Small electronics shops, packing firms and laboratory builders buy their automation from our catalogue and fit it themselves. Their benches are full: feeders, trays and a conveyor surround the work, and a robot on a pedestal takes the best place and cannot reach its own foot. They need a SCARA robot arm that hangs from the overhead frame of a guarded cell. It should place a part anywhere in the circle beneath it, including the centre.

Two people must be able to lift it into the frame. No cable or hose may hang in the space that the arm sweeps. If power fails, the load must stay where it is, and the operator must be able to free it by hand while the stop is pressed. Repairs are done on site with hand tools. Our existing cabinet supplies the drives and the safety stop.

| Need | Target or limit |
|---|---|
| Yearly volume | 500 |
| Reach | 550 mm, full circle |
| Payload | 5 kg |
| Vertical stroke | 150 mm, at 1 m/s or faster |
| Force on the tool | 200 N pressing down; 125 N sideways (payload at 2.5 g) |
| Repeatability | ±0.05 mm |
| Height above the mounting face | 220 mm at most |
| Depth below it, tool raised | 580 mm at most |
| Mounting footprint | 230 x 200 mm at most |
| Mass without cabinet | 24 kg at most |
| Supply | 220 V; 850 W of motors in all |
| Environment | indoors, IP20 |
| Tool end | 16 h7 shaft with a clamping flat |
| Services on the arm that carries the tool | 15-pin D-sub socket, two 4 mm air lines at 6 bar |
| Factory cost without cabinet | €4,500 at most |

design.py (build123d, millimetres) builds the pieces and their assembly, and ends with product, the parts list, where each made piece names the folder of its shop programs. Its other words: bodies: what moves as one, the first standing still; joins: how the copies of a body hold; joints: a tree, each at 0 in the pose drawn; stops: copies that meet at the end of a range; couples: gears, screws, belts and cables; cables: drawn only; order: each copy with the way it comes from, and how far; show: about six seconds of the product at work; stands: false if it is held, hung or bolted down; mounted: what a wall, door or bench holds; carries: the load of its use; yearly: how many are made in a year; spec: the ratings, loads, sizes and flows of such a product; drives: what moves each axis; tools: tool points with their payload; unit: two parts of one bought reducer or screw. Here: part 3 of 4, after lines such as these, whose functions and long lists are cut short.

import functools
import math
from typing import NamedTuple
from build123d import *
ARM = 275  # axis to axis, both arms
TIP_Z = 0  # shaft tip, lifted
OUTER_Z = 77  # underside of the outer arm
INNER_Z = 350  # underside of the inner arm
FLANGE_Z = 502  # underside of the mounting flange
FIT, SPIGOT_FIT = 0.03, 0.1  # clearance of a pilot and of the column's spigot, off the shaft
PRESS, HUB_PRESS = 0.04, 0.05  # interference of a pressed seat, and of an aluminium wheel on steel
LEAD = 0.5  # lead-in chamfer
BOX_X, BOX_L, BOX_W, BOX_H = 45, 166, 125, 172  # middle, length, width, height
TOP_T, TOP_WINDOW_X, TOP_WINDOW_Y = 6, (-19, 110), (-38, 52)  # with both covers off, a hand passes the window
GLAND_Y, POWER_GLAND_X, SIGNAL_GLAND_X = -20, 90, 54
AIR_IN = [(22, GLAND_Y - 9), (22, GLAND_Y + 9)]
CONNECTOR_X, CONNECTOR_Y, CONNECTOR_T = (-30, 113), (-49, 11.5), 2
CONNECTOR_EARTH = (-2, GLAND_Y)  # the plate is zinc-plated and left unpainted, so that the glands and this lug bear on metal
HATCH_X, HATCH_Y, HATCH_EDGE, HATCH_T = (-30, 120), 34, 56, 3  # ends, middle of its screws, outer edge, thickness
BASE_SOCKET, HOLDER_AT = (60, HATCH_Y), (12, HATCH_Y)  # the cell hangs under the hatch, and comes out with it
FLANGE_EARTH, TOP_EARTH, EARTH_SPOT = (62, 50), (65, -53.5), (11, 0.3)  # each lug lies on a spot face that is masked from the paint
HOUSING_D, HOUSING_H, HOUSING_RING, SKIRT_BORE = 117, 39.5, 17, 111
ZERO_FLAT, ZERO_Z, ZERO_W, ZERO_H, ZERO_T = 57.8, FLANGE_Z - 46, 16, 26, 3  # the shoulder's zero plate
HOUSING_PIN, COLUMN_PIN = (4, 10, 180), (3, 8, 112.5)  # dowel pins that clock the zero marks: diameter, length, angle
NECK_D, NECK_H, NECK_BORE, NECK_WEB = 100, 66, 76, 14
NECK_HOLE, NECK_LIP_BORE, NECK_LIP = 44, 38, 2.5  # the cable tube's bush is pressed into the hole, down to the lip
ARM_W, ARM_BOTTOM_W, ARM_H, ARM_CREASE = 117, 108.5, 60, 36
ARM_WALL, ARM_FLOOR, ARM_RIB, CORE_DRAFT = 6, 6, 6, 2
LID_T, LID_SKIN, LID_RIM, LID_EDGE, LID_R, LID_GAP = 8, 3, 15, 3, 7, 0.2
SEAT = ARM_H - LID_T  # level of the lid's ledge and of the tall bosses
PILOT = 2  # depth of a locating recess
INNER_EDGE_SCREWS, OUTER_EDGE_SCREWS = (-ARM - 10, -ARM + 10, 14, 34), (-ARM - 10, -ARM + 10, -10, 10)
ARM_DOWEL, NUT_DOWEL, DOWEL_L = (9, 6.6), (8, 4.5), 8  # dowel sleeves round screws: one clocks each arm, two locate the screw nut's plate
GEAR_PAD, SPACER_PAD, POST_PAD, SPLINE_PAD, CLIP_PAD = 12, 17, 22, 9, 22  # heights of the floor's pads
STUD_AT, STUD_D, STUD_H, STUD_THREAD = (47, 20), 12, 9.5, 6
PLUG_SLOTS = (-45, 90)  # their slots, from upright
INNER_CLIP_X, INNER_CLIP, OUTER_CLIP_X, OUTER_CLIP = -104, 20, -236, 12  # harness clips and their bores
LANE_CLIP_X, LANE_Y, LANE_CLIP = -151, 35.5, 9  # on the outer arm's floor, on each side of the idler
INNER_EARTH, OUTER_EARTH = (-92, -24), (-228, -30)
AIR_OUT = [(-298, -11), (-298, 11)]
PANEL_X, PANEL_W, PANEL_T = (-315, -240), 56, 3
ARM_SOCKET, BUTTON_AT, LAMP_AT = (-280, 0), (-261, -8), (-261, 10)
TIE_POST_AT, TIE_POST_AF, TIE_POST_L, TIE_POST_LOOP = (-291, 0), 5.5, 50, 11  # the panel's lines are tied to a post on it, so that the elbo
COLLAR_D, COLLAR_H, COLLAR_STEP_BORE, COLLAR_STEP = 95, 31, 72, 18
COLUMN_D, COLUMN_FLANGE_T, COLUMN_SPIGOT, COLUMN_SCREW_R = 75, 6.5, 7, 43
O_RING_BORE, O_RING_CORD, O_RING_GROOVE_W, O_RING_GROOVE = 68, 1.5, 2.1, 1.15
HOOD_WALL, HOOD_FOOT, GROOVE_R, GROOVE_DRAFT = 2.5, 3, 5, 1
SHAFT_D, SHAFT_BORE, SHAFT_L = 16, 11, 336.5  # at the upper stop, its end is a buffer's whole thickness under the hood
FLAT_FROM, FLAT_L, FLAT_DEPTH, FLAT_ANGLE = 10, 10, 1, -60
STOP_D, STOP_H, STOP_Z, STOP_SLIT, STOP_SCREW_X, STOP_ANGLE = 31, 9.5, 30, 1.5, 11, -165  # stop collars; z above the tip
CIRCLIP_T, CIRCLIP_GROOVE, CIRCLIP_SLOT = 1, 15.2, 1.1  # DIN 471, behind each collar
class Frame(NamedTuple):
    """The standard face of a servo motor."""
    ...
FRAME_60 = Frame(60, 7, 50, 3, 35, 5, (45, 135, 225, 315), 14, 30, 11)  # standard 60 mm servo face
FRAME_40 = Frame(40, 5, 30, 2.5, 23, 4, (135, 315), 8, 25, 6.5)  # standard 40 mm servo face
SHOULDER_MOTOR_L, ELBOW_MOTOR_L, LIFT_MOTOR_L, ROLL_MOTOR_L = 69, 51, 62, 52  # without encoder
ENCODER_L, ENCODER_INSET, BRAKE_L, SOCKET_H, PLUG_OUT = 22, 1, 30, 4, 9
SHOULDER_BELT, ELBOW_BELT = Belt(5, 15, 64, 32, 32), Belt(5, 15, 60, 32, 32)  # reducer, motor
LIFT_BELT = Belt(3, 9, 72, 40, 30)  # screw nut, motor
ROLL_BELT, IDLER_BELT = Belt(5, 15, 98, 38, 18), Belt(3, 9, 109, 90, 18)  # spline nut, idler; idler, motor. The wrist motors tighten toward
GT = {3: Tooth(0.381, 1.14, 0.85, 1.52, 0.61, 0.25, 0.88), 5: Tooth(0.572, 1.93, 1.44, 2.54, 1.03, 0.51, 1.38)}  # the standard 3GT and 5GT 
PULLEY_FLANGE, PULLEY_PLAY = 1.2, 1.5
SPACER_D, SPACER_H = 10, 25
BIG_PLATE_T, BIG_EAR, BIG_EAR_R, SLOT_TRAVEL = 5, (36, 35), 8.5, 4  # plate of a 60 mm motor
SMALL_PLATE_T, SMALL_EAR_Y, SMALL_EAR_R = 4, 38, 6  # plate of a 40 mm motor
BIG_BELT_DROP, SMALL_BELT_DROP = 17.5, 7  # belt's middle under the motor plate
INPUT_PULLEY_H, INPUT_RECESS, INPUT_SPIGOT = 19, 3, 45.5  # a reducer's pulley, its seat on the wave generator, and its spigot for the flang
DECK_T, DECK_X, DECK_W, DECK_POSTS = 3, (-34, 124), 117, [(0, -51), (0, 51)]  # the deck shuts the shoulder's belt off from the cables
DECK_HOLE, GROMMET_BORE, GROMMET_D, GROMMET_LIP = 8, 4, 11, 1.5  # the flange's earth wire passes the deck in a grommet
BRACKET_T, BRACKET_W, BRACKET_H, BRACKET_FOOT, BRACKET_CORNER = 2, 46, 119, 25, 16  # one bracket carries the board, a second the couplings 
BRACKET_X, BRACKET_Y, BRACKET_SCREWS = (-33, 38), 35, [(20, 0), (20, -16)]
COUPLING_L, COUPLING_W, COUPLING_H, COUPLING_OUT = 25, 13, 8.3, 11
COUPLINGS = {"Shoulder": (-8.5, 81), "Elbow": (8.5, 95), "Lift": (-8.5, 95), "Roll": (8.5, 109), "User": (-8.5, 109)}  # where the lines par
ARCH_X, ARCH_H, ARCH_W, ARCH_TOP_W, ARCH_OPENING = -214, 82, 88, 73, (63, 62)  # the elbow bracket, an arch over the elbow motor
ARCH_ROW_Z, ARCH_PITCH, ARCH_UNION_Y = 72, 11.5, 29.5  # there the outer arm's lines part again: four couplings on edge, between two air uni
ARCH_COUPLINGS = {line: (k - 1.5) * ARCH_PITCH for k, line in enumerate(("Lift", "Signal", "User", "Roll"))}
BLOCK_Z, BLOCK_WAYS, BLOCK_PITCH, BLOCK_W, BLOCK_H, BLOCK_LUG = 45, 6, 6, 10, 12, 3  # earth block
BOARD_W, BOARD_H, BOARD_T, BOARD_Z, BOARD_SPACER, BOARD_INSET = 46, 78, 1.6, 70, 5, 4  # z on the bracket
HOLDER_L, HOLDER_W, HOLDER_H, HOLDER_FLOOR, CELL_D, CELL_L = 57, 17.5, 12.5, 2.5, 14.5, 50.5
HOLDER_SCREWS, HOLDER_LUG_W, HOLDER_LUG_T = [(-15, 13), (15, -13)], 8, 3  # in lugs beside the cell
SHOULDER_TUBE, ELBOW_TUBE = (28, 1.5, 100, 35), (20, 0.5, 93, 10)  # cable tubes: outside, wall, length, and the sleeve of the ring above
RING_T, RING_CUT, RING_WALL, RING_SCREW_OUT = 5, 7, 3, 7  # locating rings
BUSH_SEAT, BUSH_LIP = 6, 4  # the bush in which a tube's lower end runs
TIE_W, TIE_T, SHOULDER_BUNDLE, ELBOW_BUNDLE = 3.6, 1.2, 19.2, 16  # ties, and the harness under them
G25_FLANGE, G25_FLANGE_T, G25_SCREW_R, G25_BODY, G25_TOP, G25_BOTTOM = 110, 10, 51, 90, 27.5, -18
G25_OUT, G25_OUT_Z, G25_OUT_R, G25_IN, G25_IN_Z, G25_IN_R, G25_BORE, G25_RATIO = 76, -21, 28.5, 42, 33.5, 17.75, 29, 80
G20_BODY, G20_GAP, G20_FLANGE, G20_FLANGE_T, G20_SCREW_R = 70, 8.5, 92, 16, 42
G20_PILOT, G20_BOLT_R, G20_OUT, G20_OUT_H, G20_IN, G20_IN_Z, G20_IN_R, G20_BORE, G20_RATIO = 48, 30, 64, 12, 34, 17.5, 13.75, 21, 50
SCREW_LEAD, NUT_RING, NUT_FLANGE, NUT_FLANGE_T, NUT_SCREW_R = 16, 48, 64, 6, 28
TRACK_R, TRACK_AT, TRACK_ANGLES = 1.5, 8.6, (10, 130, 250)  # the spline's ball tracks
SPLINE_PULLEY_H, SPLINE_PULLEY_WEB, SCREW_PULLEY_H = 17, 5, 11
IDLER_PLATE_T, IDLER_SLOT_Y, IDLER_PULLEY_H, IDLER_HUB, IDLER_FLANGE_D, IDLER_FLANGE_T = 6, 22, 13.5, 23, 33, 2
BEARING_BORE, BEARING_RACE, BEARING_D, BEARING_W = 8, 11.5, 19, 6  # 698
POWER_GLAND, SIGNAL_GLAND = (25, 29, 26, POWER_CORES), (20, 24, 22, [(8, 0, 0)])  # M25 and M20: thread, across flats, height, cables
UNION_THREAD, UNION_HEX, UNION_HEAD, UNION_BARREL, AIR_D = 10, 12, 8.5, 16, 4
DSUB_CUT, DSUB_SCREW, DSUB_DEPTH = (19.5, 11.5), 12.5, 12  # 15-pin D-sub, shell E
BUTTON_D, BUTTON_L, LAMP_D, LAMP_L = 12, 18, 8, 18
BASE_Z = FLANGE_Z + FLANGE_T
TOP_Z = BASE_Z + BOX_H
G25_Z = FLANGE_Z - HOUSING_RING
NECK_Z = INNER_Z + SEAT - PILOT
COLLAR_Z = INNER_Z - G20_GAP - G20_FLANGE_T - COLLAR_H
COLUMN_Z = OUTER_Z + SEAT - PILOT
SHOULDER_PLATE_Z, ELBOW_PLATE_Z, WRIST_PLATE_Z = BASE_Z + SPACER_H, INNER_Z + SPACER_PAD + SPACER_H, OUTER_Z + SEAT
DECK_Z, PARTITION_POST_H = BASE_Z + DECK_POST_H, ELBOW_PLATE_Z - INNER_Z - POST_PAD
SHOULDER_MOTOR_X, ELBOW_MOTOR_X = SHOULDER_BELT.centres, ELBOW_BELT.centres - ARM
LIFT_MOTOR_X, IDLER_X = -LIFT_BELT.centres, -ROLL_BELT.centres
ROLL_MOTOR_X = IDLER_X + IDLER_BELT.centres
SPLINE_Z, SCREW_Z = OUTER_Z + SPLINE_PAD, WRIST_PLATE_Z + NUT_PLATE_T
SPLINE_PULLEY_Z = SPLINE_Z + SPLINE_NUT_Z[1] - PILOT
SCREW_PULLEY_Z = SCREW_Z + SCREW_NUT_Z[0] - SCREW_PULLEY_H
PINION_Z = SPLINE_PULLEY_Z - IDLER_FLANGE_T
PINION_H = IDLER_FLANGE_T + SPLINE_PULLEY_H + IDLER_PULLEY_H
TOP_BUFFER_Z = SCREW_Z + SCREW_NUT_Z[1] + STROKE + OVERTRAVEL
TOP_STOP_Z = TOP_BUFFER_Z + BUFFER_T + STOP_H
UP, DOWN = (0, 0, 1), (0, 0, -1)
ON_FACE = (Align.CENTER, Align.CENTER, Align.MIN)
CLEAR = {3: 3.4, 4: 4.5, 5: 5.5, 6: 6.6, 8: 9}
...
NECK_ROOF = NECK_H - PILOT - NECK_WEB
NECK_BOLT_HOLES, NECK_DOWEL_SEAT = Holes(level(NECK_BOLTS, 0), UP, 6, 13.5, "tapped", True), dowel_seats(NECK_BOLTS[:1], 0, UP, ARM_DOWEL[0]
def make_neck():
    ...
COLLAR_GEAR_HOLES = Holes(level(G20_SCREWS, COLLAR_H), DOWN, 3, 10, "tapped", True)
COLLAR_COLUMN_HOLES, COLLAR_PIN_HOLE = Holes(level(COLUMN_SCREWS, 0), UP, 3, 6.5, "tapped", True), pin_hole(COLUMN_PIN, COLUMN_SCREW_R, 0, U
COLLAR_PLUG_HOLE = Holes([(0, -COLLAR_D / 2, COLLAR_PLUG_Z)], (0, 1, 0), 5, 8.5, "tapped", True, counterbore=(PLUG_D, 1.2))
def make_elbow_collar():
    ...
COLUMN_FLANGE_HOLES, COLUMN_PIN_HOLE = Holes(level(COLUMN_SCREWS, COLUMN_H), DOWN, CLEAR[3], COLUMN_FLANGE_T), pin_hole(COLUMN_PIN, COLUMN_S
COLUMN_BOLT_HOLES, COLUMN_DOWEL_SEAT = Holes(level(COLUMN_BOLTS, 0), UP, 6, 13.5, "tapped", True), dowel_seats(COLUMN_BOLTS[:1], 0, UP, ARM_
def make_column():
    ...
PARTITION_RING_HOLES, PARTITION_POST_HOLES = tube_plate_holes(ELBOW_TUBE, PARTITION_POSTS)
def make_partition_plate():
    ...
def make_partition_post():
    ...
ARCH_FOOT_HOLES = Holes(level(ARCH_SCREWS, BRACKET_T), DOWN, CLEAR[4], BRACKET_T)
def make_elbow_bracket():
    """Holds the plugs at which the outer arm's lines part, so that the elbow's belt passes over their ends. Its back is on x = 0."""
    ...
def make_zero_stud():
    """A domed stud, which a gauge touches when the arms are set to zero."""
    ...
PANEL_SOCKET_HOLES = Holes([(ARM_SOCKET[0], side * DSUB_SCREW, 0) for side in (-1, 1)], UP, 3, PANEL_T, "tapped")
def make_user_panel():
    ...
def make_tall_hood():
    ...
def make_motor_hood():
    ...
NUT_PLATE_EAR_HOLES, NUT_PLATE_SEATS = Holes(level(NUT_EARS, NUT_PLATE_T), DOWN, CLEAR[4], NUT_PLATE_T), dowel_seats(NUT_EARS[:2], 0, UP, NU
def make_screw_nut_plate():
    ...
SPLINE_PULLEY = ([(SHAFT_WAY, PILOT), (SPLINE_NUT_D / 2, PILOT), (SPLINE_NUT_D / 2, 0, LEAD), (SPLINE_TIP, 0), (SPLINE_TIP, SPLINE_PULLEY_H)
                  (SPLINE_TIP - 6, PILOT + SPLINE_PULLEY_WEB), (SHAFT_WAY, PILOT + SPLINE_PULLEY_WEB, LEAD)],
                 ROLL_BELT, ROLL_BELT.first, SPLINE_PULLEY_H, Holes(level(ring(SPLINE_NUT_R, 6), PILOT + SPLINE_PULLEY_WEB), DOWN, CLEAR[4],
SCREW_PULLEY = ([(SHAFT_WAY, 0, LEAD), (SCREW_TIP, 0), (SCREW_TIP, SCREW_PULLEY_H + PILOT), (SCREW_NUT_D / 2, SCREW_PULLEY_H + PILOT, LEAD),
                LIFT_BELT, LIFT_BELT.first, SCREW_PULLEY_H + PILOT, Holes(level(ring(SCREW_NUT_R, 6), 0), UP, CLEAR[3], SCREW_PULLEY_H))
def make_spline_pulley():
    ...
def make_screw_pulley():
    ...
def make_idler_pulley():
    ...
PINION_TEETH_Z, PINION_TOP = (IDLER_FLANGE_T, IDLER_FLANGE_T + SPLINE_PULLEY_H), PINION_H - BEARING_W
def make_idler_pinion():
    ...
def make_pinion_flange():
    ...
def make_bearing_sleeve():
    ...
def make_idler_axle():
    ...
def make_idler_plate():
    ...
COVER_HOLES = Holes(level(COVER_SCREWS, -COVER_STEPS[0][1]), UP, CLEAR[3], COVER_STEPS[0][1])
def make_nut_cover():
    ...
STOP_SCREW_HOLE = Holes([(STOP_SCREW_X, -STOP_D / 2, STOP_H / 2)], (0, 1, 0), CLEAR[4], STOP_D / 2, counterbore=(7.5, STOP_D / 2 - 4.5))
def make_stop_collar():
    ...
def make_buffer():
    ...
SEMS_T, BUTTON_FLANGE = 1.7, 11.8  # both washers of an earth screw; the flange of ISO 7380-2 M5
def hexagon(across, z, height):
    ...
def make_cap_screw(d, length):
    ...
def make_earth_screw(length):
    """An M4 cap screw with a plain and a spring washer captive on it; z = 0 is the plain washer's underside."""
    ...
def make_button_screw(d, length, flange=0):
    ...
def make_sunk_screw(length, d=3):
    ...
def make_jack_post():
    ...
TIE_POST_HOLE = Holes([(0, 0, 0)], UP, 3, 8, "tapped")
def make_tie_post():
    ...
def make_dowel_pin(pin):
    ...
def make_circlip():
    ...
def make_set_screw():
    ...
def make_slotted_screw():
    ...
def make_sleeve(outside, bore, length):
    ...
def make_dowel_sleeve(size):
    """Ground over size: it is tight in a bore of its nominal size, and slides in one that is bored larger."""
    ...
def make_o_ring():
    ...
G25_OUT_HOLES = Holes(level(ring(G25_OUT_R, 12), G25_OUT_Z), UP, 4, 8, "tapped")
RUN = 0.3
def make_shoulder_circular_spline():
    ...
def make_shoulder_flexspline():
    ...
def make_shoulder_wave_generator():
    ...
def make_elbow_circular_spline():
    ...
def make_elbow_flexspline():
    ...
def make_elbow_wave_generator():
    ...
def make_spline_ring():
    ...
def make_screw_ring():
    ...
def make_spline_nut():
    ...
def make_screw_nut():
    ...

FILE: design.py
def make_tool_shaft():
    with BuildPart() as shaft:  # tool end: 16 h7 with a flat, as SCARA grippers take it
        revolve(half_section([(SHAFT_BORE / 2, 0), (SHAFT_D / 2, 0, LEAD), (SHAFT_D / 2, SHAFT_L, LEAD), (SHAFT_BORE / 2, SHAFT_L)]), Axis.Z)
        with Locations(*polar(TRACK_AT, TRACK_ANGLES)):
            Cylinder(TRACK_R, SHAFT_L, align=ON_FACE, mode=Mode.SUBTRACT)
        with Locations(Rot(0, 0, FLAT_ANGLE) * Pos(SHAFT_D / 2, 0, FLAT_FROM)):
            Box(2 * FLAT_DEPTH, SHAFT_D, FLAT_L, align=ON_FACE, mode=Mode.SUBTRACT)
        for z in (STOP_Z - CIRCLIP_SLOT, TOP_STOP_Z - TIP_Z):  # the circlips' grooves
            revolve(half_section([(CIRCLIP_GROOVE / 2, z), (SHAFT_D, z), (SHAFT_D, z + CIRCLIP_SLOT), (CIRCLIP_GROOVE / 2, z + CIRCLIP_SLOT)]), Axis.Z, mode=Mode.SUBTRACT)
    return shaft.part


class Servo(NamedTuple):
    """An AC servo motor, its face on z = 0 and its shaft downward. Its sockets look along +x; their leads go down, or up if turned."""

    frame: Frame
    length: float
    brake: float = 0
    turned: bool = False

    def socket(self, which):
        """0: power, 1: encoder."""
        y, z = (-self.frame.socket_y, self.length - 12) if which == 0 else (self.frame.socket_y, self.length + self.brake + ENCODER_L / 2)
        return Pos(self.frame.side / 2 + SOCKET_H, y, z) * Rot(180 * self.turned, 0, 0)


SHOULDER_SERVO, ELBOW_SERVO = Servo(FRAME_60, SHOULDER_MOTOR_L, turned=True), Servo(FRAME_60, ELBOW_MOTOR_L)
LIFT_SERVO, ROLL_SERVO = Servo(FRAME_40, LIFT_MOTOR_L, BRAKE_L), Servo(FRAME_40, ROLL_MOTOR_L, BRAKE_L)  # with either nut free, the load would wind the shaft down
PLUG_LEAD = (PLUG_OUT / 2, 0, -11)  # where the lead leaves a plug
KEY_W, KEY_TOP, SHAFT_FLAT = 5, 9, 3.5  # DIN 6885 key of the 14 mm shaft; flat of the 8 mm shaft
BORE_STEP = 1.5  # in the big motor pulley: it is pushed up against the shaft's end, which sets the belt's height


def plug_tongue(which, tight=0):
    """The power plug's is 8 x 10 and the encoder plug's is round and 9 across, so that neither enters the other's socket."""
    side = 4 + tight / 2
    with BuildPart() as tongue:
        with BuildSketch(Plane.YZ):
            if which == 0:
                Polygon((-side, -5), (side, -5), (side, 3), (2, 5), (-side, 5), align=None)  # one corner is the key
            else:
                Circle(side + 0.5)
                with Locations((0, side + 0.5)):  # keyway
                    Rectangle(1.5, 2, mode=Mode.SUBTRACT)
        extrude(amount=1 - SOCKET_H)
    return tongue.part


def servo_section(frame, inset=0):
    with BuildSketch() as section:
        RectangleRounded(frame.side - 2 * inset, frame.side - 2 * inset, 0.1 * frame.side)
        with PolarLocations(frame.bolt_r + 5, 4, start_angle=45):  # ways for the screws and their driver
            SlotCenterToCenter(10, 2 * frame.screw + 0.5, mode=Mode.SUBTRACT)
    return section.sketch


def add_socket(servo, which):
    with Locations(servo.socket(which)):
        Box(SOCKET_H + 6, 12, 14, align=(Align.MAX, Align.CENTER, Align.CENTER))
        add(plug_tongue(which), mode=Mode.SUBTRACT)


def make_servo_case(servo):
    f = servo.frame
    shaft, room = f.shaft / 2 + RUN, 0.27 * f.side + RUN
    with BuildPart() as case:
        extrude(slab((-f.side / 2, f.side / 2), f.side, 0.08 * f.side), f.flange)
        extrude(servo_section(f), servo.length)
        revolve(half_section([(0, 0), (0, -f.pilot_h), ((f.pilot - FIT) / 2, -f.pilot_h, LEAD), ((f.pilot - FIT) / 2, 0)]), Axis.Z)
        add_socket(servo, 0)
        revolve(half_section([(0, -5), (shaft, -5), (shaft, 10), (room, 10), (room, servo.length - 8), (shaft, servo.length - 8), (shaft, servo.length), (0, servo.length)]), Axis.Z, mode=Mode.SUBTRACT)
        drill(Holes(level(ring(f.bolt_r, len(f.screw_angles), 45), f.flange), DOWN, CLEAR[f.screw], f.flange))
    return case.part


def make_servo_brake(servo):
    shaft = servo.frame.shaft / 2 + RUN
    with BuildPart() as brake:
        extrude(lifted(servo_section(servo.frame), servo.length), servo.brake)
        revolve(half_section([(r, servo.length + z) for r, z in [(0, 0), (shaft, 0), (shaft, 5), (15 + RUN, 5), (15 + RUN, 9), (shaft, 9), (shaft, servo.brake), (0, servo.brake)]]), Axis.Z, mode=Mode.SUBTRACT)
    return brake.part


def make_servo_encoder(servo):
    z = servo.length + servo.brake
    with BuildPart() as encoder:
        extrude(lifted(servo_section(servo.frame, ENCODER_INSET), z), ENCODER_L)
        add_socket(servo, 1)
        with Locations((0, 0, z)):
            Cylinder(13, ENCODER_L - 8, align=ON_FACE, mode=Mode.SUBTRACT)
    return encoder.part


def make_servo_rotor(servo):
    f, end = servo.frame, servo.length + servo.brake
    r, core = f.shaft / 2, 0.27 * f.side
    friction_disc = [(r, servo.length + 5 + RUN), (15, servo.length + 5 + RUN), (15, servo.length + 9 - RUN), (r, servo.length + 9 - RUN)] if servo.brake else []
    with BuildPart() as rotor:
        revolve(half_section([(0, -f.shaft_l), (r, -f.shaft_l, LEAD), (r, 10 + RUN), (core, 10 + RUN), (core, servo.length - 8 - RUN), (r, servo.length - 8 - RUN), *friction_disc,
                              (r, end + 9), (12, end + 9), (12, end + 10), (0, end + 10)]), Axis.Z)
        if f is FRAME_60:
            with Locations((0, 0, 2 - f.shaft_l)):
                Box(KEY_TOP, KEY_W, f.shaft_l - 6, align=(Align.MIN, Align.CENTER, Align.MIN))
        else:
            with Locations((SHAFT_FLAT, 0, -f.shaft_l)):
                Box(r, f.shaft, f.shaft_l - 5, align=(Align.MIN, Align.CENTER, Align.MIN), mode=Mode.SUBTRACT)
    return rotor.part


@functools.cache
def make_servo_plug(which):
    with BuildPart() as plug:
        with Locations((0, 0, PLUG_LEAD[2])):
            Box(PLUG_OUT, 12, 18, align=(Align.MIN, Align.CENTER, Align.MIN))
        chamfer(plug.faces().sort_by(Axis.X)[-1].edges(), 1)
        add(plug_tongue(which, PRESS))
    return plug.part


def hub(frame):
    return (30, 9) if frame is FRAME_60 else (18, 7.5)


def hub_holes(belt, frame):
    d, length = hub(frame)
    z = (belt.width + PULLEY_PLAY + length) / 2 + PULLEY_FLANGE
    ways = [(1, 0)] if frame is FRAME_60 else [(1, 0), (0, 1)]
    return [Holes([(x * d / 2, y * d / 2, z)], (-x, -y, 0), 4, (d - frame.shaft) / 2 + 0.6, "tapped") for x, y in ways]


def set_screw_seats(belt, frame):
    tips = [KEY_TOP] if frame is FRAME_60 else [SHAFT_FLAT, frame.shaft / 2]
    return [h.seats(tip + 5 - hub(frame)[0] / 2)[0] for h, tip in zip(hub_holes(belt, frame), tips)]

@functools.cache
def make_motor_pulley(belt, frame):
    """Flanged, with its hub upward; z = 0 is the middle of the belt."""
    pitch, width, teeth = belt.pitch, belt.width, belt.second
    tip, face, (hub_d, hub_l) = tip_radius(pitch, teeth), (width + PULLEY_PLAY) / 2, hub(frame)
    rim, side, bore = tip + 0.65 * pitch, face + PULLEY_FLANGE, frame.shaft / 2 + 0.01
    shaft_end = BIG_BELT_DROP + BIG_PLATE_T - frame.shaft_l
    mouth = [(bore, shaft_end), (bore - BORE_STEP, shaft_end), (bore - BORE_STEP, -side)] if frame is FRAME_60 else [(bore, -side)]
    with BuildPart() as wheel:
        revolve(half_section([*mouth, (rim, -side), (rim, -face), (tip, -face), (tip, face), (rim, face), (rim, side), (hub_d / 2, side), (hub_d / 2, side + hub_l), (bore, side + hub_l)]), Axis.Z)
        extrude(grooves(pitch, teeth, -face, belt.teeth % 2 * 180 / teeth), 2 * face, mode=Mode.SUBTRACT)
        if frame is FRAME_60:
            with Locations((0, 0, -side)):
                Box(KEY_TOP + 0.3, KEY_W + FIT, 2 * side + hub_l, align=(Align.MIN, Align.CENTER, Align.MIN), mode=Mode.SUBTRACT)
        drill(*hub_holes(belt, frame))
    return wheel.part


def make_belt(belt):
    """Round its first pulley at the origin and its second on +x."""
    r1, r2, c = belt.radius(belt.first), belt.radius(belt.second), belt.centres
    gt = GT[belt.pitch]
    a, length = math.asin((r1 - r2) / c), belt.teeth * belt.pitch
    wrap, run = r1 * (math.pi / 2 + a), c * math.cos(a)

    def point(s, h):
        """s along the pitch line from its end on -x, h outside it."""
        side, s = (1, s) if s <= length / 2 else (-1, length - s)
        if s < wrap:
            return -(r1 + h) * math.cos(s / r1), side * (r1 + h) * math.sin(s / r1)
        if s < wrap + run:
            return (r1 + h) * math.sin(a) + (s - wrap) * math.cos(a), side * ((r1 + h) * math.cos(a) - (s - wrap) * math.sin(a))
        turn = (length / 2 - s) / r2
        return c + (r2 + h) * math.cos(turn), side * (r2 + h) * math.sin(turn)

    half = gt.flank_r - gt.flank_offset
    form = [(half * math.cos(math.radians(angle)), -gt.land - gt.depth * math.sin(math.radians(angle))) for angle in range(180, -1, -36)]  # the round tooth in five flats
    with BuildPart() as loop:
        with BuildLine() as outside:
            ends = [point(s, gt.back) for s in (wrap, wrap + run, length - wrap - run, length - wrap)]
            Line(ends[0], ends[1])
            ThreePointArc(ends[1], point(length / 2, gt.back), ends[2])
            Line(ends[2], ends[3])
            ThreePointArc(ends[3], point(0, gt.back), ends[0])
        teeth = Wire.make_polygon([point((k + 0.5) * belt.pitch + u, h) for k in range(belt.teeth) for u, h in form])
        extrude(Face(outside.wire(), [teeth]).moved(Location((0, 0, -belt.width / 2))), belt.width, dir=UP)
    return loop.part


def make_gland(size):
    """Its sealing insert has a hole for each cable."""
    thread, across, high, passages = size
    with BuildPart() as gland:
        with BuildSketch(Plane.XZ) as side:
            Polygon((0, -8), (thread / 2, -8), (thread / 2, 0), (0.48 * across, 0), (0.48 * across, high), (0, high), align=None)
            fillet(side.vertices().sort_by_distance((across, high))[0], 0.17 * across)
        revolve(axis=Axis.Z)
        add(hexagon(across, 0, 0.24 * high))
        add(hexagon(across, 0.28 * high, 0.42 * high))
        for d, r, angle in passages:
            with Locations(*polar(r, [angle])):
                Cylinder(d / 2 + 0.15, 3 * high, mode=Mode.SUBTRACT)
    return gland.part


@functools.cache
def make_panel_nut(thread, across, height):
    with BuildPart() as nut:
        add(hexagon(across, -height, height))
        Cylinder(thread / 2, 3 * height, mode=Mode.SUBTRACT)
    return nut.part


@functools.cache
def make_air_union():
    with BuildPart() as union:
        add(hexagon(UNION_HEX, 0, 3))
        revolve(half_section([(0, UNION_HEAD), (4.2, UNION_HEAD, 0.3), (4.2, UNION_HEAD - 1.2), (3, UNION_HEAD - 1.2), (3, UNION_HEAD - 2), (4, UNION_HEAD - 2), (4, 0), (UNION_THREAD / 2, 0),
                              (UNION_THREAD / 2, 2 - UNION_BARREL), (3.5, 2 - UNION_BARREL), (3.5, 1.2 - UNION_BARREL), (4.7, 1.2 - UNION_BARREL), (4.7, -UNION_BARREL, 0.3), (0, -UNION_BARREL)]), Axis.Z)
        Cylinder(AIR_D / 2 + 0.05, 4 * UNION_BARREL, mode=Mode.SUBTRACT)
    return union.part


def make_panel_device(thread, length, rise):
    """A button or lamp: a bezel on z = 0, a threaded barrel behind it."""
    r = thread / 2
    return turned([(0, -length), (r - 1, -length), (r - 1, 5 - length), (r, 5 - length), (r, 0), (r + 1, 0), (r + 1, 1.2, 0.4), (r - 1.5, 1.2), (r - 1.5, rise, 0.5), (0, rise)])


@functools.cache
def make_user_socket():
    with BuildPart() as socket:
        extrude(slab((-15.4, 15.4), 12.5, 1), 1)
        extrude(slab((0.25 - DSUB_CUT[0] / 2, DSUB_CUT[0] / 2 - 0.25), DSUB_CUT[1] - 0.5, 2), -DSUB_DEPTH)
        with BuildSketch() as shell:
            Trapezoid(17, 7.9, 80)
            fillet(shell.vertices(), 2.4)
        extrude(amount=6)
        with Locations((0, 0, 6)):
            with GridLocations(2.3, 2, 5, 3):
                Cylinder(0.5, 6, mode=Mode.SUBTRACT)
        drill(Holes([(side * DSUB_SCREW, 0, 1) for side in (-1, 1)], DOWN, 3.2, 1))
    return socket.part


HOLDER_HOLES = Holes(level(HOLDER_SCREWS, HOLDER_LUG_T), DOWN, CLEAR[3], HOLDER_LUG_T, countersink=SINK_M3)


def make_cell_holder():
    with BuildPart() as holder:
        with BuildSketch():
            for x, y in HOLDER_SCREWS:
                SlotCenterPoint((x, y / 2), (x, y), HOLDER_LUG_W)
        extrude(amount=HOLDER_LUG_T)
        Box(HOLDER_L, HOLDER_W, HOLDER_H, align=ON_FACE)
        with Locations((0, 0, HOLDER_FLOOR + CELL_D / 2)):
            Cylinder(CELL_D / 2, CELL_L, rotation=(0, 90, 0), mode=Mode.SUBTRACT)
        drill(HOLDER_HOLES)
    return holder.part


def make_cell():
    return turned([(0, -CELL_L / 2), (CELL_D / 2, -CELL_L / 2, LEAD), (CELL_D / 2, CELL_L / 2 - 1.2, LEAD), (2.5, CELL_L / 2 - 1.2), (2.5, CELL_L / 2), (0, CELL_L / 2)])


CLIP_T, CLIP_W = 1.2, 10
LUG_T, LUG_LEAD = 0.8, (17, 0, 2.8)


def make_harness_clip(bore):
    """A P-clip: its screw at the origin, the harness along x."""
    middle = (-clip_screw(0, bore)[1], bore / 2 + CLIP_T)
    with BuildPart() as clip:
        with BuildSketch(Plane.YZ):
            Polygon((middle[0], 0), (5, 0), (5, 2 * CLIP_T), (middle[0], 2 * CLIP_T), align=None)
            with Locations(middle):
                Circle(bore / 2 + CLIP_T)
                Circle(bore / 2, mode=Mode.SUBTRACT)
        extrude(amount=CLIP_W / 2, both=True)
        drill(Holes([(0, 0, 2 * CLIP_T)], DOWN, CLEAR[4], 2 * CLIP_T))
    return clip.part


@functools.cache
def make_earth_lug():
    """Its neck is cranked, so that it clears the edge of a spot face."""
    with BuildPart() as lug:
        with BuildSketch():
            Circle(5)
            Circle(2.15, mode=Mode.SUBTRACT)
        extrude(amount=LUG_T)
        with Locations((4.6, 0, LUG_T / 2)):
            Box(4, 3, LUG_T, align=(Align.MIN, Align.CENTER, Align.MIN))
        with Locations(LUG_LEAD):
            Cylinder(2.2, 10, rotation=(0, 90, 0), align=(Align.CENTER, Align.CENTER, Align.MAX))
    return lug.part


def make_grommet():
    bore, groove, lip, top = GROMMET_BORE / 2, DECK_HOLE / 2, GROMMET_D / 2, DECK_T + GROMMET_LIP
    return turned([(bore, -GROMMET_LIP, LEAD), (lip, -GROMMET_LIP, 1), (lip, 0), (groove, 0), (groove, DECK_T), (lip, DECK_T), (lip, top, 1), (bore, top, LEAD)])


BLOCK_HOLES = Holes([(x, 0, BLOCK_LUG) for x in BLOCK_SCREWS], DOWN, CLEAR[3], BLOCK_LUG)
BLOCK_ENTRIES = [((k - (BLOCK_WAYS - 1) / 2) * BLOCK_PITCH, 0, BLOCK_H) for k in range(BLOCK_WAYS)]


def make_earth_block():
    with BuildPart() as block:
        Box(BLOCK_L, BLOCK_W, BLOCK_H, align=ON_FACE)
        extrude(slab((BLOCK_SCREWS[0] - 4, BLOCK_SCREWS[1] + 4), BLOCK_W, 3), BLOCK_LUG)
        drill(BLOCK_HOLES, Holes(BLOCK_ENTRIES, DOWN, 3.2, 5))
    return block.part


@functools.cache
def make_coupling():
    """A latching plug in its socket, along x. The socket's collar bears on the bracket's back, on x = 0, and its two catches on the front."""
    catch, half = BRACKET_T + 0.1, COUPLING_H / 2
    side = [(-COUPLING_OUT, half), (-1.5, half), (-1.5, half + 1), (0, half + 1), (0, half), (catch, half), (catch, half + 0.6), (catch + 3, half), (COUPLING_L - COUPLING_OUT, half)]
    with BuildPart() as pair:
        with BuildSketch(Plane.XZ):
            Polygon(*[(x, -z) for x, z in side], *side[::-1], align=None)
        extrude(amount=COUPLING_W / 2, both=True)
    return pair.part


PANEL_TIE_X = (TIE_POST_AF + TIE_POST_LOOP) / 2 + TIE_T


def make_panel_tie():
    """A figure of eight, round the post and round the lines."""
    with BuildPart() as tie:
        with BuildSketch():
            for grow, mode in ((TIE_T, Mode.ADD), (0, Mode.SUBTRACT)):
                RegularPolygon(TIE_POST_AF / 2 + grow, 6, major_radius=False, rotation=30, mode=mode)
                with Locations((PANEL_TIE_X, 0)):
                    Circle(TIE_POST_LOOP / 2 + grow, mode=mode)
            with Locations((-TIE_POST_AF / 2 - 2.5, 0)):
                Rectangle(4.5, 5)
        extrude(amount=TIE_W)
    return tie.part


def make_tie(tube, bundle):
    sleeve = tube[0] / 2 - tube[1] + RING_WALL + 0.5
    with BuildPart() as tie:
        with BuildSketch():
            for grow, mode in ((TIE_T, Mode.ADD), (0, Mode.SUBTRACT)):
                with BuildSketch(mode=mode):
                    Ellipse(bundle / 2 + grow, sleeve + grow)
                    Rectangle(tube[0], 2 * tube[0], align=(Align.MIN, Align.CENTER), mode=Mode.INTERSECT)
                    with BuildSketch():
                        Circle(sleeve + grow)
                        Rectangle(tube[0], 2 * tube[0], align=(Align.MAX, Align.CENTER), mode=Mode.INTERSECT)
            with Locations((-sleeve - 2.5, 0)):
                Rectangle(4.5, 5)
        extrude(amount=TIE_W)
    return tie.part


# ================================================================ where things stand
FLIP = Rot(180, 0, 0)
AT_FLANGE, AT_G25, AT_NECK = Pos(0, 0, FLANGE_Z), Pos(0, 0, G25_Z), Pos(0, 0, NECK_Z)
AT_WALLS = [Pos(BOX_X, 0, BASE_Z) * Rot(0, 0, turn) for turn in (0, 180)]
AT_TOP, AT_HATCH = Pos(BOX_X, 0, TOP_Z), Pos(0, 0, TOP_Z)
AT_GLANDS = [Pos(x, GLAND_Y, TOP_Z + CONNECTOR_T) for x in (POWER_GLAND_X, SIGNAL_GLAND_X)]
AT_DECK, AT_PARTITION = Pos(0, 0, DECK_Z), Pos(-ARM, 0, ELBOW_PLATE_Z)
AT_RINGS = [at * Pos(0, 0, DECK_T) for at in (AT_DECK, AT_PARTITION)]
AT_BRACKETS = [AT_DECK * Pos(x, side * BRACKET_Y, DECK_T) * Rot(0, 0, turn) for x, side, turn in zip(BRACKET_X, (-1, 1), (0, 180))]
AT_BOARD = AT_BRACKETS[0] * Location(Plane((BRACKET_T + BOARD_SPACER, 0, BOARD_Z), x_dir=(0, 1, 0), z_dir=(1, 0, 0)))
AT_BLOCK = AT_BRACKETS[1] * Location(Plane((BRACKET_T, 0, BLOCK_Z), x_dir=UP, z_dir=(1, 0, 0)))
AT_COUPLINGS = {line: AT_BRACKETS[1] * Pos(0, y, z) for line, (y, z) in COUPLINGS.items()}
AT_HOLDER = AT_HATCH * Pos(*HOLDER_AT) * FLIP
AT_ZERO = Location(Plane((ZERO_FLAT, 0, ZERO_Z), x_dir=(0, 1, 0), z_dir=(1, 0, 0)))
AT_INNER, AT_INNER_LID, AT_G20 = Pos(0, 0, INNER_Z), Pos(0, 0, INNER_Z + SEAT), Pos(-ARM, 0, INNER_Z)
AT_ARCH = AT_INNER * Pos(ARCH_X, 0, ARM_H)
AT_ARCH_COUPLINGS = {line: AT_ARCH * Pos(0, y, ARCH_ROW_Z) * Rot(90, 0, 0) for line, y in ARCH_COUPLINGS.items()}
AT_COLLAR, AT_COLUMN = Pos(-ARM, 0, COLLAR_Z), Pos(-ARM, 0, COLUMN_Z)
AT_OUTER, AT_OUTER_LID, AT_PANEL = Pos(0, 0, OUTER_Z), Pos(0, 0, OUTER_Z + SEAT), Pos(0, 0, OUTER_Z - PANEL_T)
AT_BIG_PLATES = [Pos(SHOULDER_MOTOR_X, 0, SHOULDER_PLATE_Z), Pos(ELBOW_MOTOR_X, 0, ELBOW_PLATE_Z)]
AT_SMALL_PLATES = [Pos(LIFT_MOTOR_X, 0, WRIST_PLATE_Z), Pos(ROLL_MOTOR_X, 0, WRIST_PLATE_Z)]
AT_SHOULDER_MOTOR, AT_ELBOW_MOTOR = (at * Pos(0, 0, BIG_PLATE_T) * Rot(0, 0, turn) for at, turn in zip(AT_BIG_PLATES, (-90, 0)))  # the shoulder's sockets look across its slots, into free room
AT_LIFT_MOTOR, AT_ROLL_MOTOR = (at * Pos(0, 0, SMALL_PLATE_T) * Rot(0, 0, turn) for at, turn in zip(AT_SMALL_PLATES, (-90, 90)))
MOTORS = {"Shoulder": (SHOULDER_SERVO, AT_SHOULDER_MOTOR), "Elbow": (ELBOW_SERVO, AT_ELBOW_MOTOR), "Lift": (LIFT_SERVO, AT_LIFT_MOTOR), "Roll": (ROLL_SERVO, AT_ROLL_MOTOR)}
AT_BIG_PULLEYS = [at * Pos(0, 0, -BIG_BELT_DROP) for at in AT_BIG_PLATES]
AT_SMALL_PULLEYS = [at * Pos(0, 0, -SMALL_BELT_DROP) * FLIP for at in AT_SMALL_PLATES]
AT_SHOULDER_PULLEY, AT_ELBOW_PULLEY = AT_G25 * Pos(0, 0, G25_IN_Z - INPUT_RECESS), AT_G20 * Pos(0, 0, G20_IN_Z - INPUT_RECESS)
AT_SPLINE, AT_SCREW, AT_NUT_PLATE = Pos(0, 0, SPLINE_Z), Pos(0, 0, SCREW_Z), Pos(0, 0, WRIST_PLATE_Z)
AT_SPLINE_PULLEY, AT_SCREW_PULLEY = Pos(0, 0, SPLINE_PULLEY_Z), Pos(0, 0, SCREW_PULLEY_Z)
AT_IDLER_PLATE, AT_PINION = Pos(IDLER_X, 0, SPLINE_Z), Pos(IDLER_X, 0, PINION_Z)
AT_AXLE = AT_IDLER_PLATE * Pos(0, 0, IDLER_PLATE_T)
AT_BEARINGS = [AT_PINION * Pos(0, 0, z) for z in (0, PINION_H - BEARING_W)]
AT_STOPS = [Pos(0, 0, TIP_Z + STOP_Z) * Rot(0, 0, STOP_ANGLE), Pos(0, 0, TOP_STOP_Z) * Rot(0, 0, STOP_ANGLE) * FLIP]
AT_UNIONS = [Pos(*p, TOP_Z + CONNECTOR_T) for p in AIR_IN] + [Pos(*p, OUTER_Z) for p in AIR_OUT] + [AT_ARCH * Pos(0, side * ARCH_UNION_Y, ARCH_ROW_Z) * Rot(0, -90, 0) for side in (-1, 1)]
AT_SOCKETS = [Pos(*BASE_SOCKET, TOP_Z + HATCH_T), AT_PANEL * Pos(*ARM_SOCKET) * Rot(0, 0, 90) * FLIP]
AT_CLIPS = [Pos(*clip_screw(INNER_CLIP_X, INNER_CLIP), INNER_Z + GEAR_PAD), Pos(*clip_screw(OUTER_CLIP_X, OUTER_CLIP), OUTER_Z + CLIP_PAD),
            *[Pos(x, y, OUTER_Z + ARM_FLOOR) * Rot(0, 0, turn) for (x, y, _), turn in zip(OUTER_LANE_HOLES.at, (0, 180))]]
AT_LUGS = [Pos(*INNER_EARTH, INNER_Z + GEAR_PAD) * Rot(0, 0, 180), Pos(*OUTER_EARTH, OUTER_Z + CLIP_PAD) * Rot(0, 0, 150), Pos(*FLANGE_EARTH, BASE_Z - EARTH_SPOT[1]),
           Pos(*TOP_EARTH, TOP_Z - TOP_T + EARTH_SPOT[1]) * Rot(0, 0, 180) * FLIP, Pos(*CONNECTOR_EARTH, TOP_Z) * Rot(0, 0, 90) * FLIP]
AT_TIE_POST = AT_PANEL * Pos(*TIE_POST_AT, PANEL_T)
AT_PANEL_TIE = AT_TIE_POST * Pos(0, 0, TIE_POST_L - 2 * TIE_W)
AT_TIES = [at * Pos(0, 0, RING_T + tube[3] - (RING_CUT + TIE_W) / 2) for at, tube in zip(AT_RINGS, (SHOULDER_TUBE, ELBOW_TUBE))]


def seats(at, holes, lift=0):
    """The places of the screws in a pattern of holes, for one place of its piece or for several."""
    return [place * seat for place in (at if isinstance(at, list) else [at]) for seat in holes.seats(lift)]


def spacer_seats(lift):
    """Four under each big motor plate."""
    return seats(AT_FLANGE, FLANGE_SPACER_HOLES, lift) + seats(AT_INNER, INNER_SPACER_HOLES, lift)


if __name__ == "__main__":
    big_plate, small_plate, wall, stop_collar, buffer = make_big_motor_plate(), make_small_motor_plate(), make_base_wall(), make_stop_collar(), make_buffer()
    bracket, end_lid, deck_post, partition_post, lane_clip = make_base_bracket(), make_inner_end_lid(), make_deck_post(), make_partition_post(), make_harness_clip(LANE_CLIP)
    pulley_flange = make_pulley_flange()
    assembly = Compound(children=[
        AT_FLANGE * make_mounting_flange(),  # Mounting flange-1
        *[at * wall for at in AT_WALLS],  # Base wall
        AT_TOP * make_base_top(),  # Base top-1
        AT_HATCH * make_connector_plate(),  # Connector plate-1
        AT_HATCH * make_battery_hatch(),  # Battery hatch-1
        AT_FLANGE * make_shoulder_housing(),  # Shoulder housing-1
        AT_ZERO * make_zero_plate(),  # Zero plate-1
        AT_DECK * make_deck(),  # Deck-1
        *[at * deck_post for at in seats(AT_FLANGE, FLANGE_POST_HOLES)],  # Deck post
        *[at * bracket for at in AT_BRACKETS],  # Base bracket
        AT_BOARD * make_battery_board(),  # Battery board-1
        AT_SHOULDER_PULLEY * make_shoulder_pulley(),  # Shoulder pulley-1
        AT_RINGS[0] * make_shoulder_ring(),  # Shoulder ring-1
        AT_RINGS[0] * Pos(0, 0, RING_T) * make_shoulder_tube(),  # Shoulder tube-1
        AT_NECK * Pos(0, 0, NECK_ROOF + NECK_LIP) * make_shoulder_bush(),  # Shoulder bush-1
        *[at * big_plate for at in AT_BIG_PLATES],  # Big motor plate
        AT_NECK * make_neck(),  # Neck-1
        AT_INNER * make_inner_arm(),  # Inner arm-1
        AT_INNER_LID * make_inner_lid(),  # Inner lid-1
        *[AT_INNER_LID * over * end_lid for over in (Pos(), Pos(0, 0, LID_T) * FLIP)],  # Inner end lid
        AT_G20 * Pos(0, 0, ARM_H) * make_motor_hood(),  # Motor hood-1
        AT_INNER * Pos(*STUD_AT) * make_zero_stud(),  # Zero stud-1
        AT_ELBOW_PULLEY * make_elbow_pulley(),  # Elbow pulley-1
        *[at * pulley_flange for at in (AT_SHOULDER_PULLEY, AT_ELBOW_PULLEY)],  # Pulley flange
        AT_ARCH * make_elbow_bracket(),  # Elbow bracket-1
        AT_PARTITION * make_partition_plate(),  # Partition plate-1
        *[at * partition_post for at in seats(AT_INNER, INNER_POST_HOLES)],  # Partition post
        AT_RINGS[1] * make_elbow_ring(),  # Elbow ring-1
        AT_RINGS[1] * Pos(0, 0, RING_T) * make_elbow_tube(),  # Elbow tube-1
        AT_COLLAR * Pos(0, 0, COLLAR_STEP - BUSH_SEAT - BUSH_LIP) * make_elbow_bush(),  # Elbow bush-1
        AT_COLLAR * make_elbow_collar(),  # Elbow collar-1
        AT_COLUMN * make_column(),  # Column-1
        AT_OUTER * make_outer_arm(),  # Outer arm-1
        AT_OUTER_LID * make_outer_lid(),  # Outer lid-1
        AT_OUTER_LID * make_outer_end_lid(),  # Outer end lid-1
        AT_OUTER * Pos(0, 0, ARM_H) * make_tall_hood(),  # Tall hood-1
        AT_PANEL * make_user_panel(),  # User panel-1
        AT_OUTER * make_nut_cover(),  # Nut cover-1
        AT_NUT_PLATE * make_screw_nut_plate(),  # Screw nut plate-1
        *[at * small_plate for at in AT_SMALL_PLATES],  # Small motor plate
        AT_SCREW_PULLEY * make_screw_pulley(),  # Screw pulley-1
        AT_SPLINE_PULLEY * make_spline_pulley(),  # Spline pulley-1
        AT_IDLER_PLATE * make_idler_plate(),  # Idler plate-1
        AT_AXLE * make_idler_axle(),  # Idler axle-1
        AT_PINION * make_idler_pinion(),  # Idler pinion-1
        AT_PINION * make_pinion_flange(),  # Pinion flange-1
        AT_PINION * Pos(0, 0, PINION_TEETH_Z[1]) * make_idler_pulley(),  # Idler pulley-1
        AT_PINION * Pos(0, 0, BEARING_W) * make_bearing_sleeve(),  # Bearing sleeve-1
        *[at * stop_collar for at in AT_STOPS],  # Stop collar
        *[Pos(0, 0, z) * buffer for z in (TIP_Z + STOP_Z + STOP_H, TOP_BUFFER_Z)],  # Buffer
        AT_G25 * make_shoulder_circular_spline(),  # Shoulder circular spline-1
        AT_G25 * make_shoulder_flexspline(),  # Shoulder flexspline-1
        AT_G25 * make_shoulder_wave_generator(),  # Shoulder wave generator-1
        AT_G20 * make_elbow_circular_spline(),  # Elbow circular spline-1
        AT_G20 * make_elbow_flexspline(),  # Elbow flexspline-1
        AT_G20 * make_elbow_wave_generator(),  # Elbow wave generator-1
        *[at * Pos(0, 0, z - O_RING_GROOVE / 2) * make_o_ring() for at, z in ((AT_NECK, NECK_H - PILOT), (AT_COLLAR, COLLAR_H))],  # O-ring
        Pos(0, 0, TIP_Z) * make_tool_shaft(),  # Tool shaft-1
        *[at * Pos(0, 0, -CIRCLIP_T) * make_circlip() for at in AT_STOPS],  # Circlip
        AT_SCREW * make_screw_nut(),  # Screw nut-1
        AT_SCREW * make_screw_ring(),  # Screw nut bearing-1
        AT_SPLINE * make_spline_nut(),  # Spline nut-1
        AT_SPLINE * make_spline_ring(),  # Spline nut bearing-1
        *[at * make_sleeve(BEARING_RACE, BEARING_BORE, BEARING_W) for at in AT_BEARINGS],  # Idler inner ring
        *[at * make_sleeve(BEARING_D, BEARING_RACE + 0.2, BEARING_W) for at in AT_BEARINGS],  # Idler outer ring
        AT_SHOULDER_MOTOR * make_servo_case(SHOULDER_SERVO),  # Shoulder motor-1
        AT_SHOULDER_MOTOR * make_servo_encoder(SHOULDER_SERVO),  # Shoulder encoder-1
        AT_SHOULDER_MOTOR * Rot(0, 0, 90) * make_servo_rotor(SHOULDER_SERVO),  # Shoulder rotor-1
        AT_ELBOW_MOTOR * make_servo_case(ELBOW_SERVO),  # Elbow motor-1
        AT_ELBOW_MOTOR * make_servo_encoder(ELBOW_SERVO),  # Elbow encoder-1
        AT_ELBOW_MOTOR * make_servo_rotor(ELBOW_SERVO),  # Elbow rotor-1
        AT_LIFT_MOTOR * make_servo_case(LIFT_SERVO),  # Lift motor-1
        AT_LIFT_MOTOR * make_servo_brake(LIFT_SERVO),  # Lift brake-1
        AT_LIFT_MOTOR * make_servo_encoder(LIFT_SERVO),  # Lift encoder-1
        AT_LIFT_MOTOR * Rot(0, 0, 90) * make_servo_rotor(LIFT_SERVO),  # Lift rotor-1
        AT_ROLL_MOTOR * make_servo_case(ROLL_SERVO),  # Roll motor-1
        AT_ROLL_MOTOR * make_servo_brake(ROLL_SERVO),  # Roll brake-1
        AT_ROLL_MOTOR * make_servo_encoder(ROLL_SERVO),  # Roll encoder-1
        AT_ROLL_MOTOR * Rot(0, 0, -90) * make_servo_rotor(ROLL_SERVO),  # Roll rotor-1
        *[at * servo.socket(0) * make_servo_plug(0) for servo, at in MOTORS.values()],  # Motor plug
        *[at * servo.socket(1) * make_servo_plug(1) for servo, at in MOTORS.values()],  # Encoder plug
        *[at * make_motor_pulley(SHOULDER_BELT, FRAME_60) for at in AT_BIG_PULLEYS],  # Big motor pulley
        AT_SMALL_PULLEYS[0] * make_motor_pulley(LIFT_BELT, FRAME_40),  # Lift motor pulley-1
        AT_SMALL_PULLEYS[1] * make_motor_pulley(IDLER_BELT, FRAME_40),  # Roll motor pulley-1
        Pos(0, 0, SHOULDER_PLATE_Z - BIG_BELT_DROP) * make_belt(SHOULDER_BELT),  # Shoulder belt-1
        Pos(-ARM, 0, ELBOW_PLATE_Z - BIG_BELT_DROP) * make_belt(ELBOW_BELT),  # Elbow belt-1
        Pos(0, 0, WRIST_PLATE_Z - SMALL_BELT_DROP) * Rot(0, 0, 180) * make_belt(LIFT_BELT),  # Lift belt-1
        Pos(0, 0, SPLINE_PULLEY_Z + SPLINE_PULLEY_H / 2) * Rot(0, 0, 180) * make_belt(ROLL_BELT),  # Roll belt-1
        Pos(IDLER_X, 0, WRIST_PLATE_Z - SMALL_BELT_DROP) * make_belt(IDLER_BELT),  # Idler belt-1
        AT_GLANDS[0] * make_gland(POWER_GLAND),  # Power gland-1
        AT_GLANDS[1] * make_gland(SIGNAL_GLAND),  # Signal gland-1
        AT_GLANDS[0] * Pos(0, 0, -CONNECTOR_T) * make_panel_nut(POWER_GLAND[0], 30, 3.5),  # Power gland nut-1
        AT_GLANDS[1] * Pos(0, 0, -CONNECTOR_T) * make_panel_nut(SIGNAL_GLAND[0], 24, 3),  # Signal gland nut-1
        *[at * make_air_union() for at in AT_UNIONS],  # Air union
        *[at * Pos(0, 0, -t) * make_panel_nut(UNION_THREAD, UNION_HEX, 4) for at, t in zip(AT_UNIONS, (CONNECTOR_T, CONNECTOR_T, PANEL_T, PANEL_T, BRACKET_T, BRACKET_T))],  # Union nut
        *[at * make_user_socket() for at in AT_SOCKETS],  # User socket
        AT_PANEL * Pos(*BUTTON_AT) * FLIP * make_panel_device(BUTTON_D, BUTTON_L, 2),  # Brake button-1
        AT_OUTER * Pos(*BUTTON_AT) * FLIP * make_panel_nut(BUTTON_D, 14, 2.5),  # Button nut-1
        AT_PANEL * Pos(*LAMP_AT) * FLIP * make_panel_device(LAMP_D, LAMP_L, 3.5),  # Status lamp-1
        AT_OUTER * Pos(*LAMP_AT) * FLIP * make_panel_nut(LAMP_D, 11, 4),  # Lamp nut-1
        AT_HOLDER * make_cell_holder(),  # Cell holder-1
        AT_HOLDER * Pos(0, 0, HOLDER_FLOOR + CELL_D / 2) * Rot(0, 90, 0) * make_cell(),  # Cell-1
        AT_TIES[0] * make_tie(SHOULDER_TUBE, SHOULDER_BUNDLE),  # Shoulder tie-1
        AT_TIES[1] * make_tie(ELBOW_TUBE, ELBOW_BUNDLE),  # Elbow tie-1
        AT_TIE_POST * make_tie_post(),  # Tie post-1

        AT_PANEL_TIE * make_panel_tie(),  # Panel tie-1
        AT_CLIPS[0] * make_harness_clip(INNER_CLIP),  # Inner clip-1
        AT_CLIPS[1] * make_harness_clip(OUTER_CLIP),  # Outer clip-1
        *[at * lane_clip for at in AT_CLIPS[2:]],  # Lane clip
        *[at * make_earth_lug() for at in AT_LUGS],  # Earth lug
        AT_DECK * Pos(*DECK_WIRE_AT) * make_grommet(),  # Deck grommet-1
        AT_BLOCK * make_earth_block(),  # Earth block-1
        *[at[motor] * make_coupling() for at in (AT_COUPLINGS, AT_ARCH_COUPLINGS) for motor in MOTORS if motor in at],  # Motor coupling
        *[at["User"] * make_coupling() for at in (AT_COUPLINGS, AT_ARCH_COUPLINGS)],  # User coupling
        AT_ARCH_COUPLINGS["Signal"] * make_coupling(),  # Signal coupling-1
        *[at * make_sleeve(SPACER_D, 5.3, SPACER_H) for at in spacer_seats(0)],  # Spacer
        *[at * make_dowel_sleeve(ARM_DOWEL) for at in seats(AT_NECK, NECK_DOWEL_SEAT, -DOWEL_L / 2) + seats(AT_COLUMN, COLUMN_DOWEL_SEAT, -DOWEL_L / 2)],  # Dowel sleeve
        *[at * make_dowel_sleeve(NUT_DOWEL) for at in seats(AT_NUT_PLATE, NUT_PLATE_SEATS, -DOWEL_L / 2)],  # Nut plate sleeve
        seats(AT_FLANGE, HOUSING_PIN_HOLE, -HOUSING_PIN_HOLE.depth)[0] * make_dowel_pin(HOUSING_PIN),  # Housing pin-1
        seats(AT_COLUMN, COLUMN_PIN_HOLE, -COLUMN_PIN_HOLE.depth)[0] * make_dowel_pin(COLUMN_PIN),  # Column pin-1
        *[at * make_sleeve(6, 3.2, BOARD_SPACER) for at in seats(AT_BRACKETS[0], BRACKET_BOARD_HOLES)],  # Board spacer
        *[at * make_cap_screw(4, 35) for at in seats(AT_FLANGE, FLANGE_GEAR_HOLES, HOUSING_RING + G25_FLANGE_T)],  # Shoulder gear screw
        *[at * make_cap_screw(3, 20) for at in seats(AT_SHOULDER_PULLEY, SHOULDER_PULLEY[-1]) + seats(AT_ELBOW_PULLEY, ELBOW_PULLEY[-1])],  # Input pulley screw
        *[at * make_button_screw(5, 40) for at in spacer_seats(SPACER_H + BIG_PLATE_T)],  # Big plate screw
        *[at * make_button_screw(5, 45, BUTTON_FLANGE) for at in seats(AT_DECK, DECK_POST_HOLES)],  # Deck screw
        *[at * make_button_screw(5, 35, BUTTON_FLANGE) for at in seats(AT_PARTITION, PARTITION_POST_HOLES)],  # Partition screw
        *[at * make_button_screw(4, 6) for at in seats(AT_BRACKETS, BRACKET_FOOT_HOLES)],  # Bracket screw
        *[at * make_button_screw(4, 10) for at in seats(AT_ARCH, ARCH_FOOT_HOLES)],  # Elbow bracket screw
        *[at * make_cap_screw(3, 6) for at in seats(AT_BLOCK, BLOCK_HOLES)],  # Block screw
        *[at * make_cap_screw(5, 12) for at in seats(AT_BIG_PLATES, motor_holes(FRAME_60, BIG_PLATE_T), FRAME_60.flange)],  # Big motor screw
        *[at * make_cap_screw(3, 8) for at in seats(AT_RINGS[0], ring_holes(SHOULDER_TUBE)) + seats(AT_RINGS[1], ring_holes(ELBOW_TUBE))],  # Ring screw
        *[at * make_button_screw(3, 10) for at in seats(AT_BRACKETS[0], BRACKET_BOARD_HOLES, BOARD_SPACER + BOARD_T)],  # Board screw
        *[at * make_sunk_screw(6) for at in seats(AT_HOLDER, HOLDER_HOLES)],  # Holder screw
        *[at * make_button_screw(4, 10) for at in seats(AT_WALLS, WALL_FOOT_HOLES)],  # Foot screw
        *[at * make_cap_screw(4, 8) for at in seats(AT_TOP, TOP_PLATE_HOLES, CONNECTOR_T)],  # Connector screw
        *[at * make_sunk_screw(8) for at in seats(AT_HATCH, HATCH_HOLES)],  # Hatch screw
        *[at * make_jack_post() for at in seats(AT_HATCH, HATCH_SOCKET_HOLES, 1) + seats(AT_PANEL, PANEL_SOCKET_HOLES, 1)],  # Jack post
        *[at * make_sunk_screw(6) for at in seats(AT_ZERO, ZERO_HOLES)],  # Zero plate screw
        *[at * Pos(0, 0, LUG_T) * make_earth_screw(10) for at in AT_LUGS[:3]],  # Earth screw
        AT_LUGS[3] * Pos(0, 0, LUG_T) * make_earth_screw(8),  # Top earth screw-1
        AT_LUGS[4] * Pos(0, 0, LUG_T) * make_earth_screw(6),  # Plate earth screw-1
        *[at * Pos(0, 0, 2 * CLIP_T) * make_button_screw(4, 8) for at in AT_CLIPS],  # Clip screw
        seats(AT_TIE_POST, TIE_POST_HOLE, PANEL_T)[0] * make_button_screw(3, 8),  # Tie post screw-1
        *[at * make_cap_screw(4, 20) for at in seats(AT_G25, G25_OUT_HOLES, NECK_WEB)],  # Neck screw
        *[at * make_cap_screw(6, 55) for at in seats(AT_INNER, INNER_BOLT_HOLES) + seats(AT_OUTER, OUTER_BOLT_HOLES)],  # Arm bolt
        *[at * make_cap_screw(4, 16) for at in seats(AT_INNER, INNER_GEAR_HOLES)],  # Elbow gear screw
        *[at * make_sunk_screw(8) for arm, xs in ((AT_INNER, INNER_EDGE_SCREWS), (AT_OUTER, OUTER_EDGE_SCREWS)) for side in edge_holes(xs) for at in seats(arm, side)],  # Edge screw
        *[at * make_sunk_screw(16, 5) for at in seats(AT_INNER_LID, lid_screw_holes(INNER_LID_HOLES)) + seats(AT_OUTER_LID, lid_screw_holes(OUTER_LID_HOLES))],  # Lid screw
        *[Pos(x, y, z + ARM_H + HOOD_FOOT) * make_button_screw(4, 10) for points, z in ((moved(CAP_SCREWS, -ARM), INNER_Z), (TALL_SCREWS, OUTER_Z)) for x, y in points],  # Hood screw
        *[at * Rot(0, 0, turn) * make_slotted_screw() for at, turn in zip(seats(AT_INNER, INNER_PLUG_HOLE) + seats(AT_COLLAR, COLLAR_PLUG_HOLE), PLUG_SLOTS)],  # Elbow zero screw
        *[at * make_cap_screw(3, 25) for at in seats(AT_COLLAR, COLLAR_GEAR_HOLES, G20_FLANGE_T)],  # Collar screw
        *[at * make_cap_screw(3, 12) for at in seats(AT_COLLAR, COLLAR_COLUMN_HOLES, COLUMN_FLANGE_T)],  # Column screw
        *[at * Pos(*p, NUT_FLANGE_T) * make_cap_screw(4, 14) for at in (AT_SPLINE, AT_SCREW) for p in NUT_SCREWS],  # Nut bearing screw
        *[at * make_cap_screw(4, 12) for at in seats(AT_SPLINE_PULLEY, SPLINE_PULLEY[-1])],  # Spline pulley screw
        *[at * make_cap_screw(3, 16) for at in seats(AT_SCREW_PULLEY, SCREW_PULLEY[-1])],  # Screw pulley screw
        *[at * make_cap_screw(4, 20) for at in seats(AT_NUT_PLATE, NUT_PLATE_EAR_HOLES)],  # Nut plate screw
        *[Pos(*p, WRIST_PLATE_Z + SMALL_PLATE_T) * make_button_screw(4, 12) for p in WRIST_PLATE_SCREWS],  # Small plate screw
        *[AT_AXLE * Pos(*p) * make_button_screw(4, 12) for p in IDLER_SLOTS],  # Idler plate screw
        *[at * make_cap_screw(4, 10) for at in seats(AT_SMALL_PLATES, motor_holes(FRAME_40, SMALL_PLATE_T), FRAME_40.flange)],  # Small motor screw
        AT_PINION * Pos(0, 0, PINION_H) * make_button_screw(5, 8),  # Axle screw-1
        *[at * make_cap_screw(3, 12) for at in seats(AT_OUTER, COVER_HOLES)],  # Cover screw
        *[at * make_button_screw(3, 8) for at in seats(AT_OUTER, OUTER_PANEL_HOLES, PANEL_T)],  # Panel screw
        *[at * make_cap_screw(4, 12) for at in seats(AT_STOPS, STOP_SCREW_HOLE)],  # Stop screw
        *[at * seat * make_set_screw() for places, belt, frame in ((AT_BIG_PULLEYS, SHOULDER_BELT, FRAME_60), (AT_SMALL_PULLEYS, LIFT_BELT, FRAME_40)) for at in places for seat in set_screw_seats(belt, frame)],  # Set screw
    ])


# ================================================================ the harness
BASE, INNER, OUTER = "base", "inner arm", "outer arm"
BEND = 3.4  # a cable's bend radius, in diameters


def cable(d, finish, *corners):
    """A cable through corners (body, point), each rounded."""
    points = [Vector(p) for _, p in corners]
    ways = [(b - a).normalized() for a, b in zip(points, points[1:])]
    through = [(corners[0][0], points[0], ways[0])]
    for (body, _), here, before, after in zip(corners[1:], points[1:], ways, ways[1:]):
        half = math.radians(before.get_angle(after)) / 2
        if half < 0.01:
            through.append((body, here, before))
            continue
        reach, sag = BEND * d * math.tan(half), BEND * d * (1 / math.cos(half) - 1)
        middle = [(body, here + (after - before).normalized() * sag, (before + after).normalized())] if half > 0.35 else []
        through += [(body, here - before * reach, before), *middle, (body, here + after * reach, after)]
    through.append((corners[-1][0], points[-1], ways[-1]))
    return {"d": d, "finish": finish, "through": [[body, [round(v, 2) for v in p], [round(v, 3) for v in way]] for body, p, way in through]}


def on(body, *points):
    return [(body, p) for p in points]


def spot(at, *local):
    return tuple((at * Pos(*local)).position)
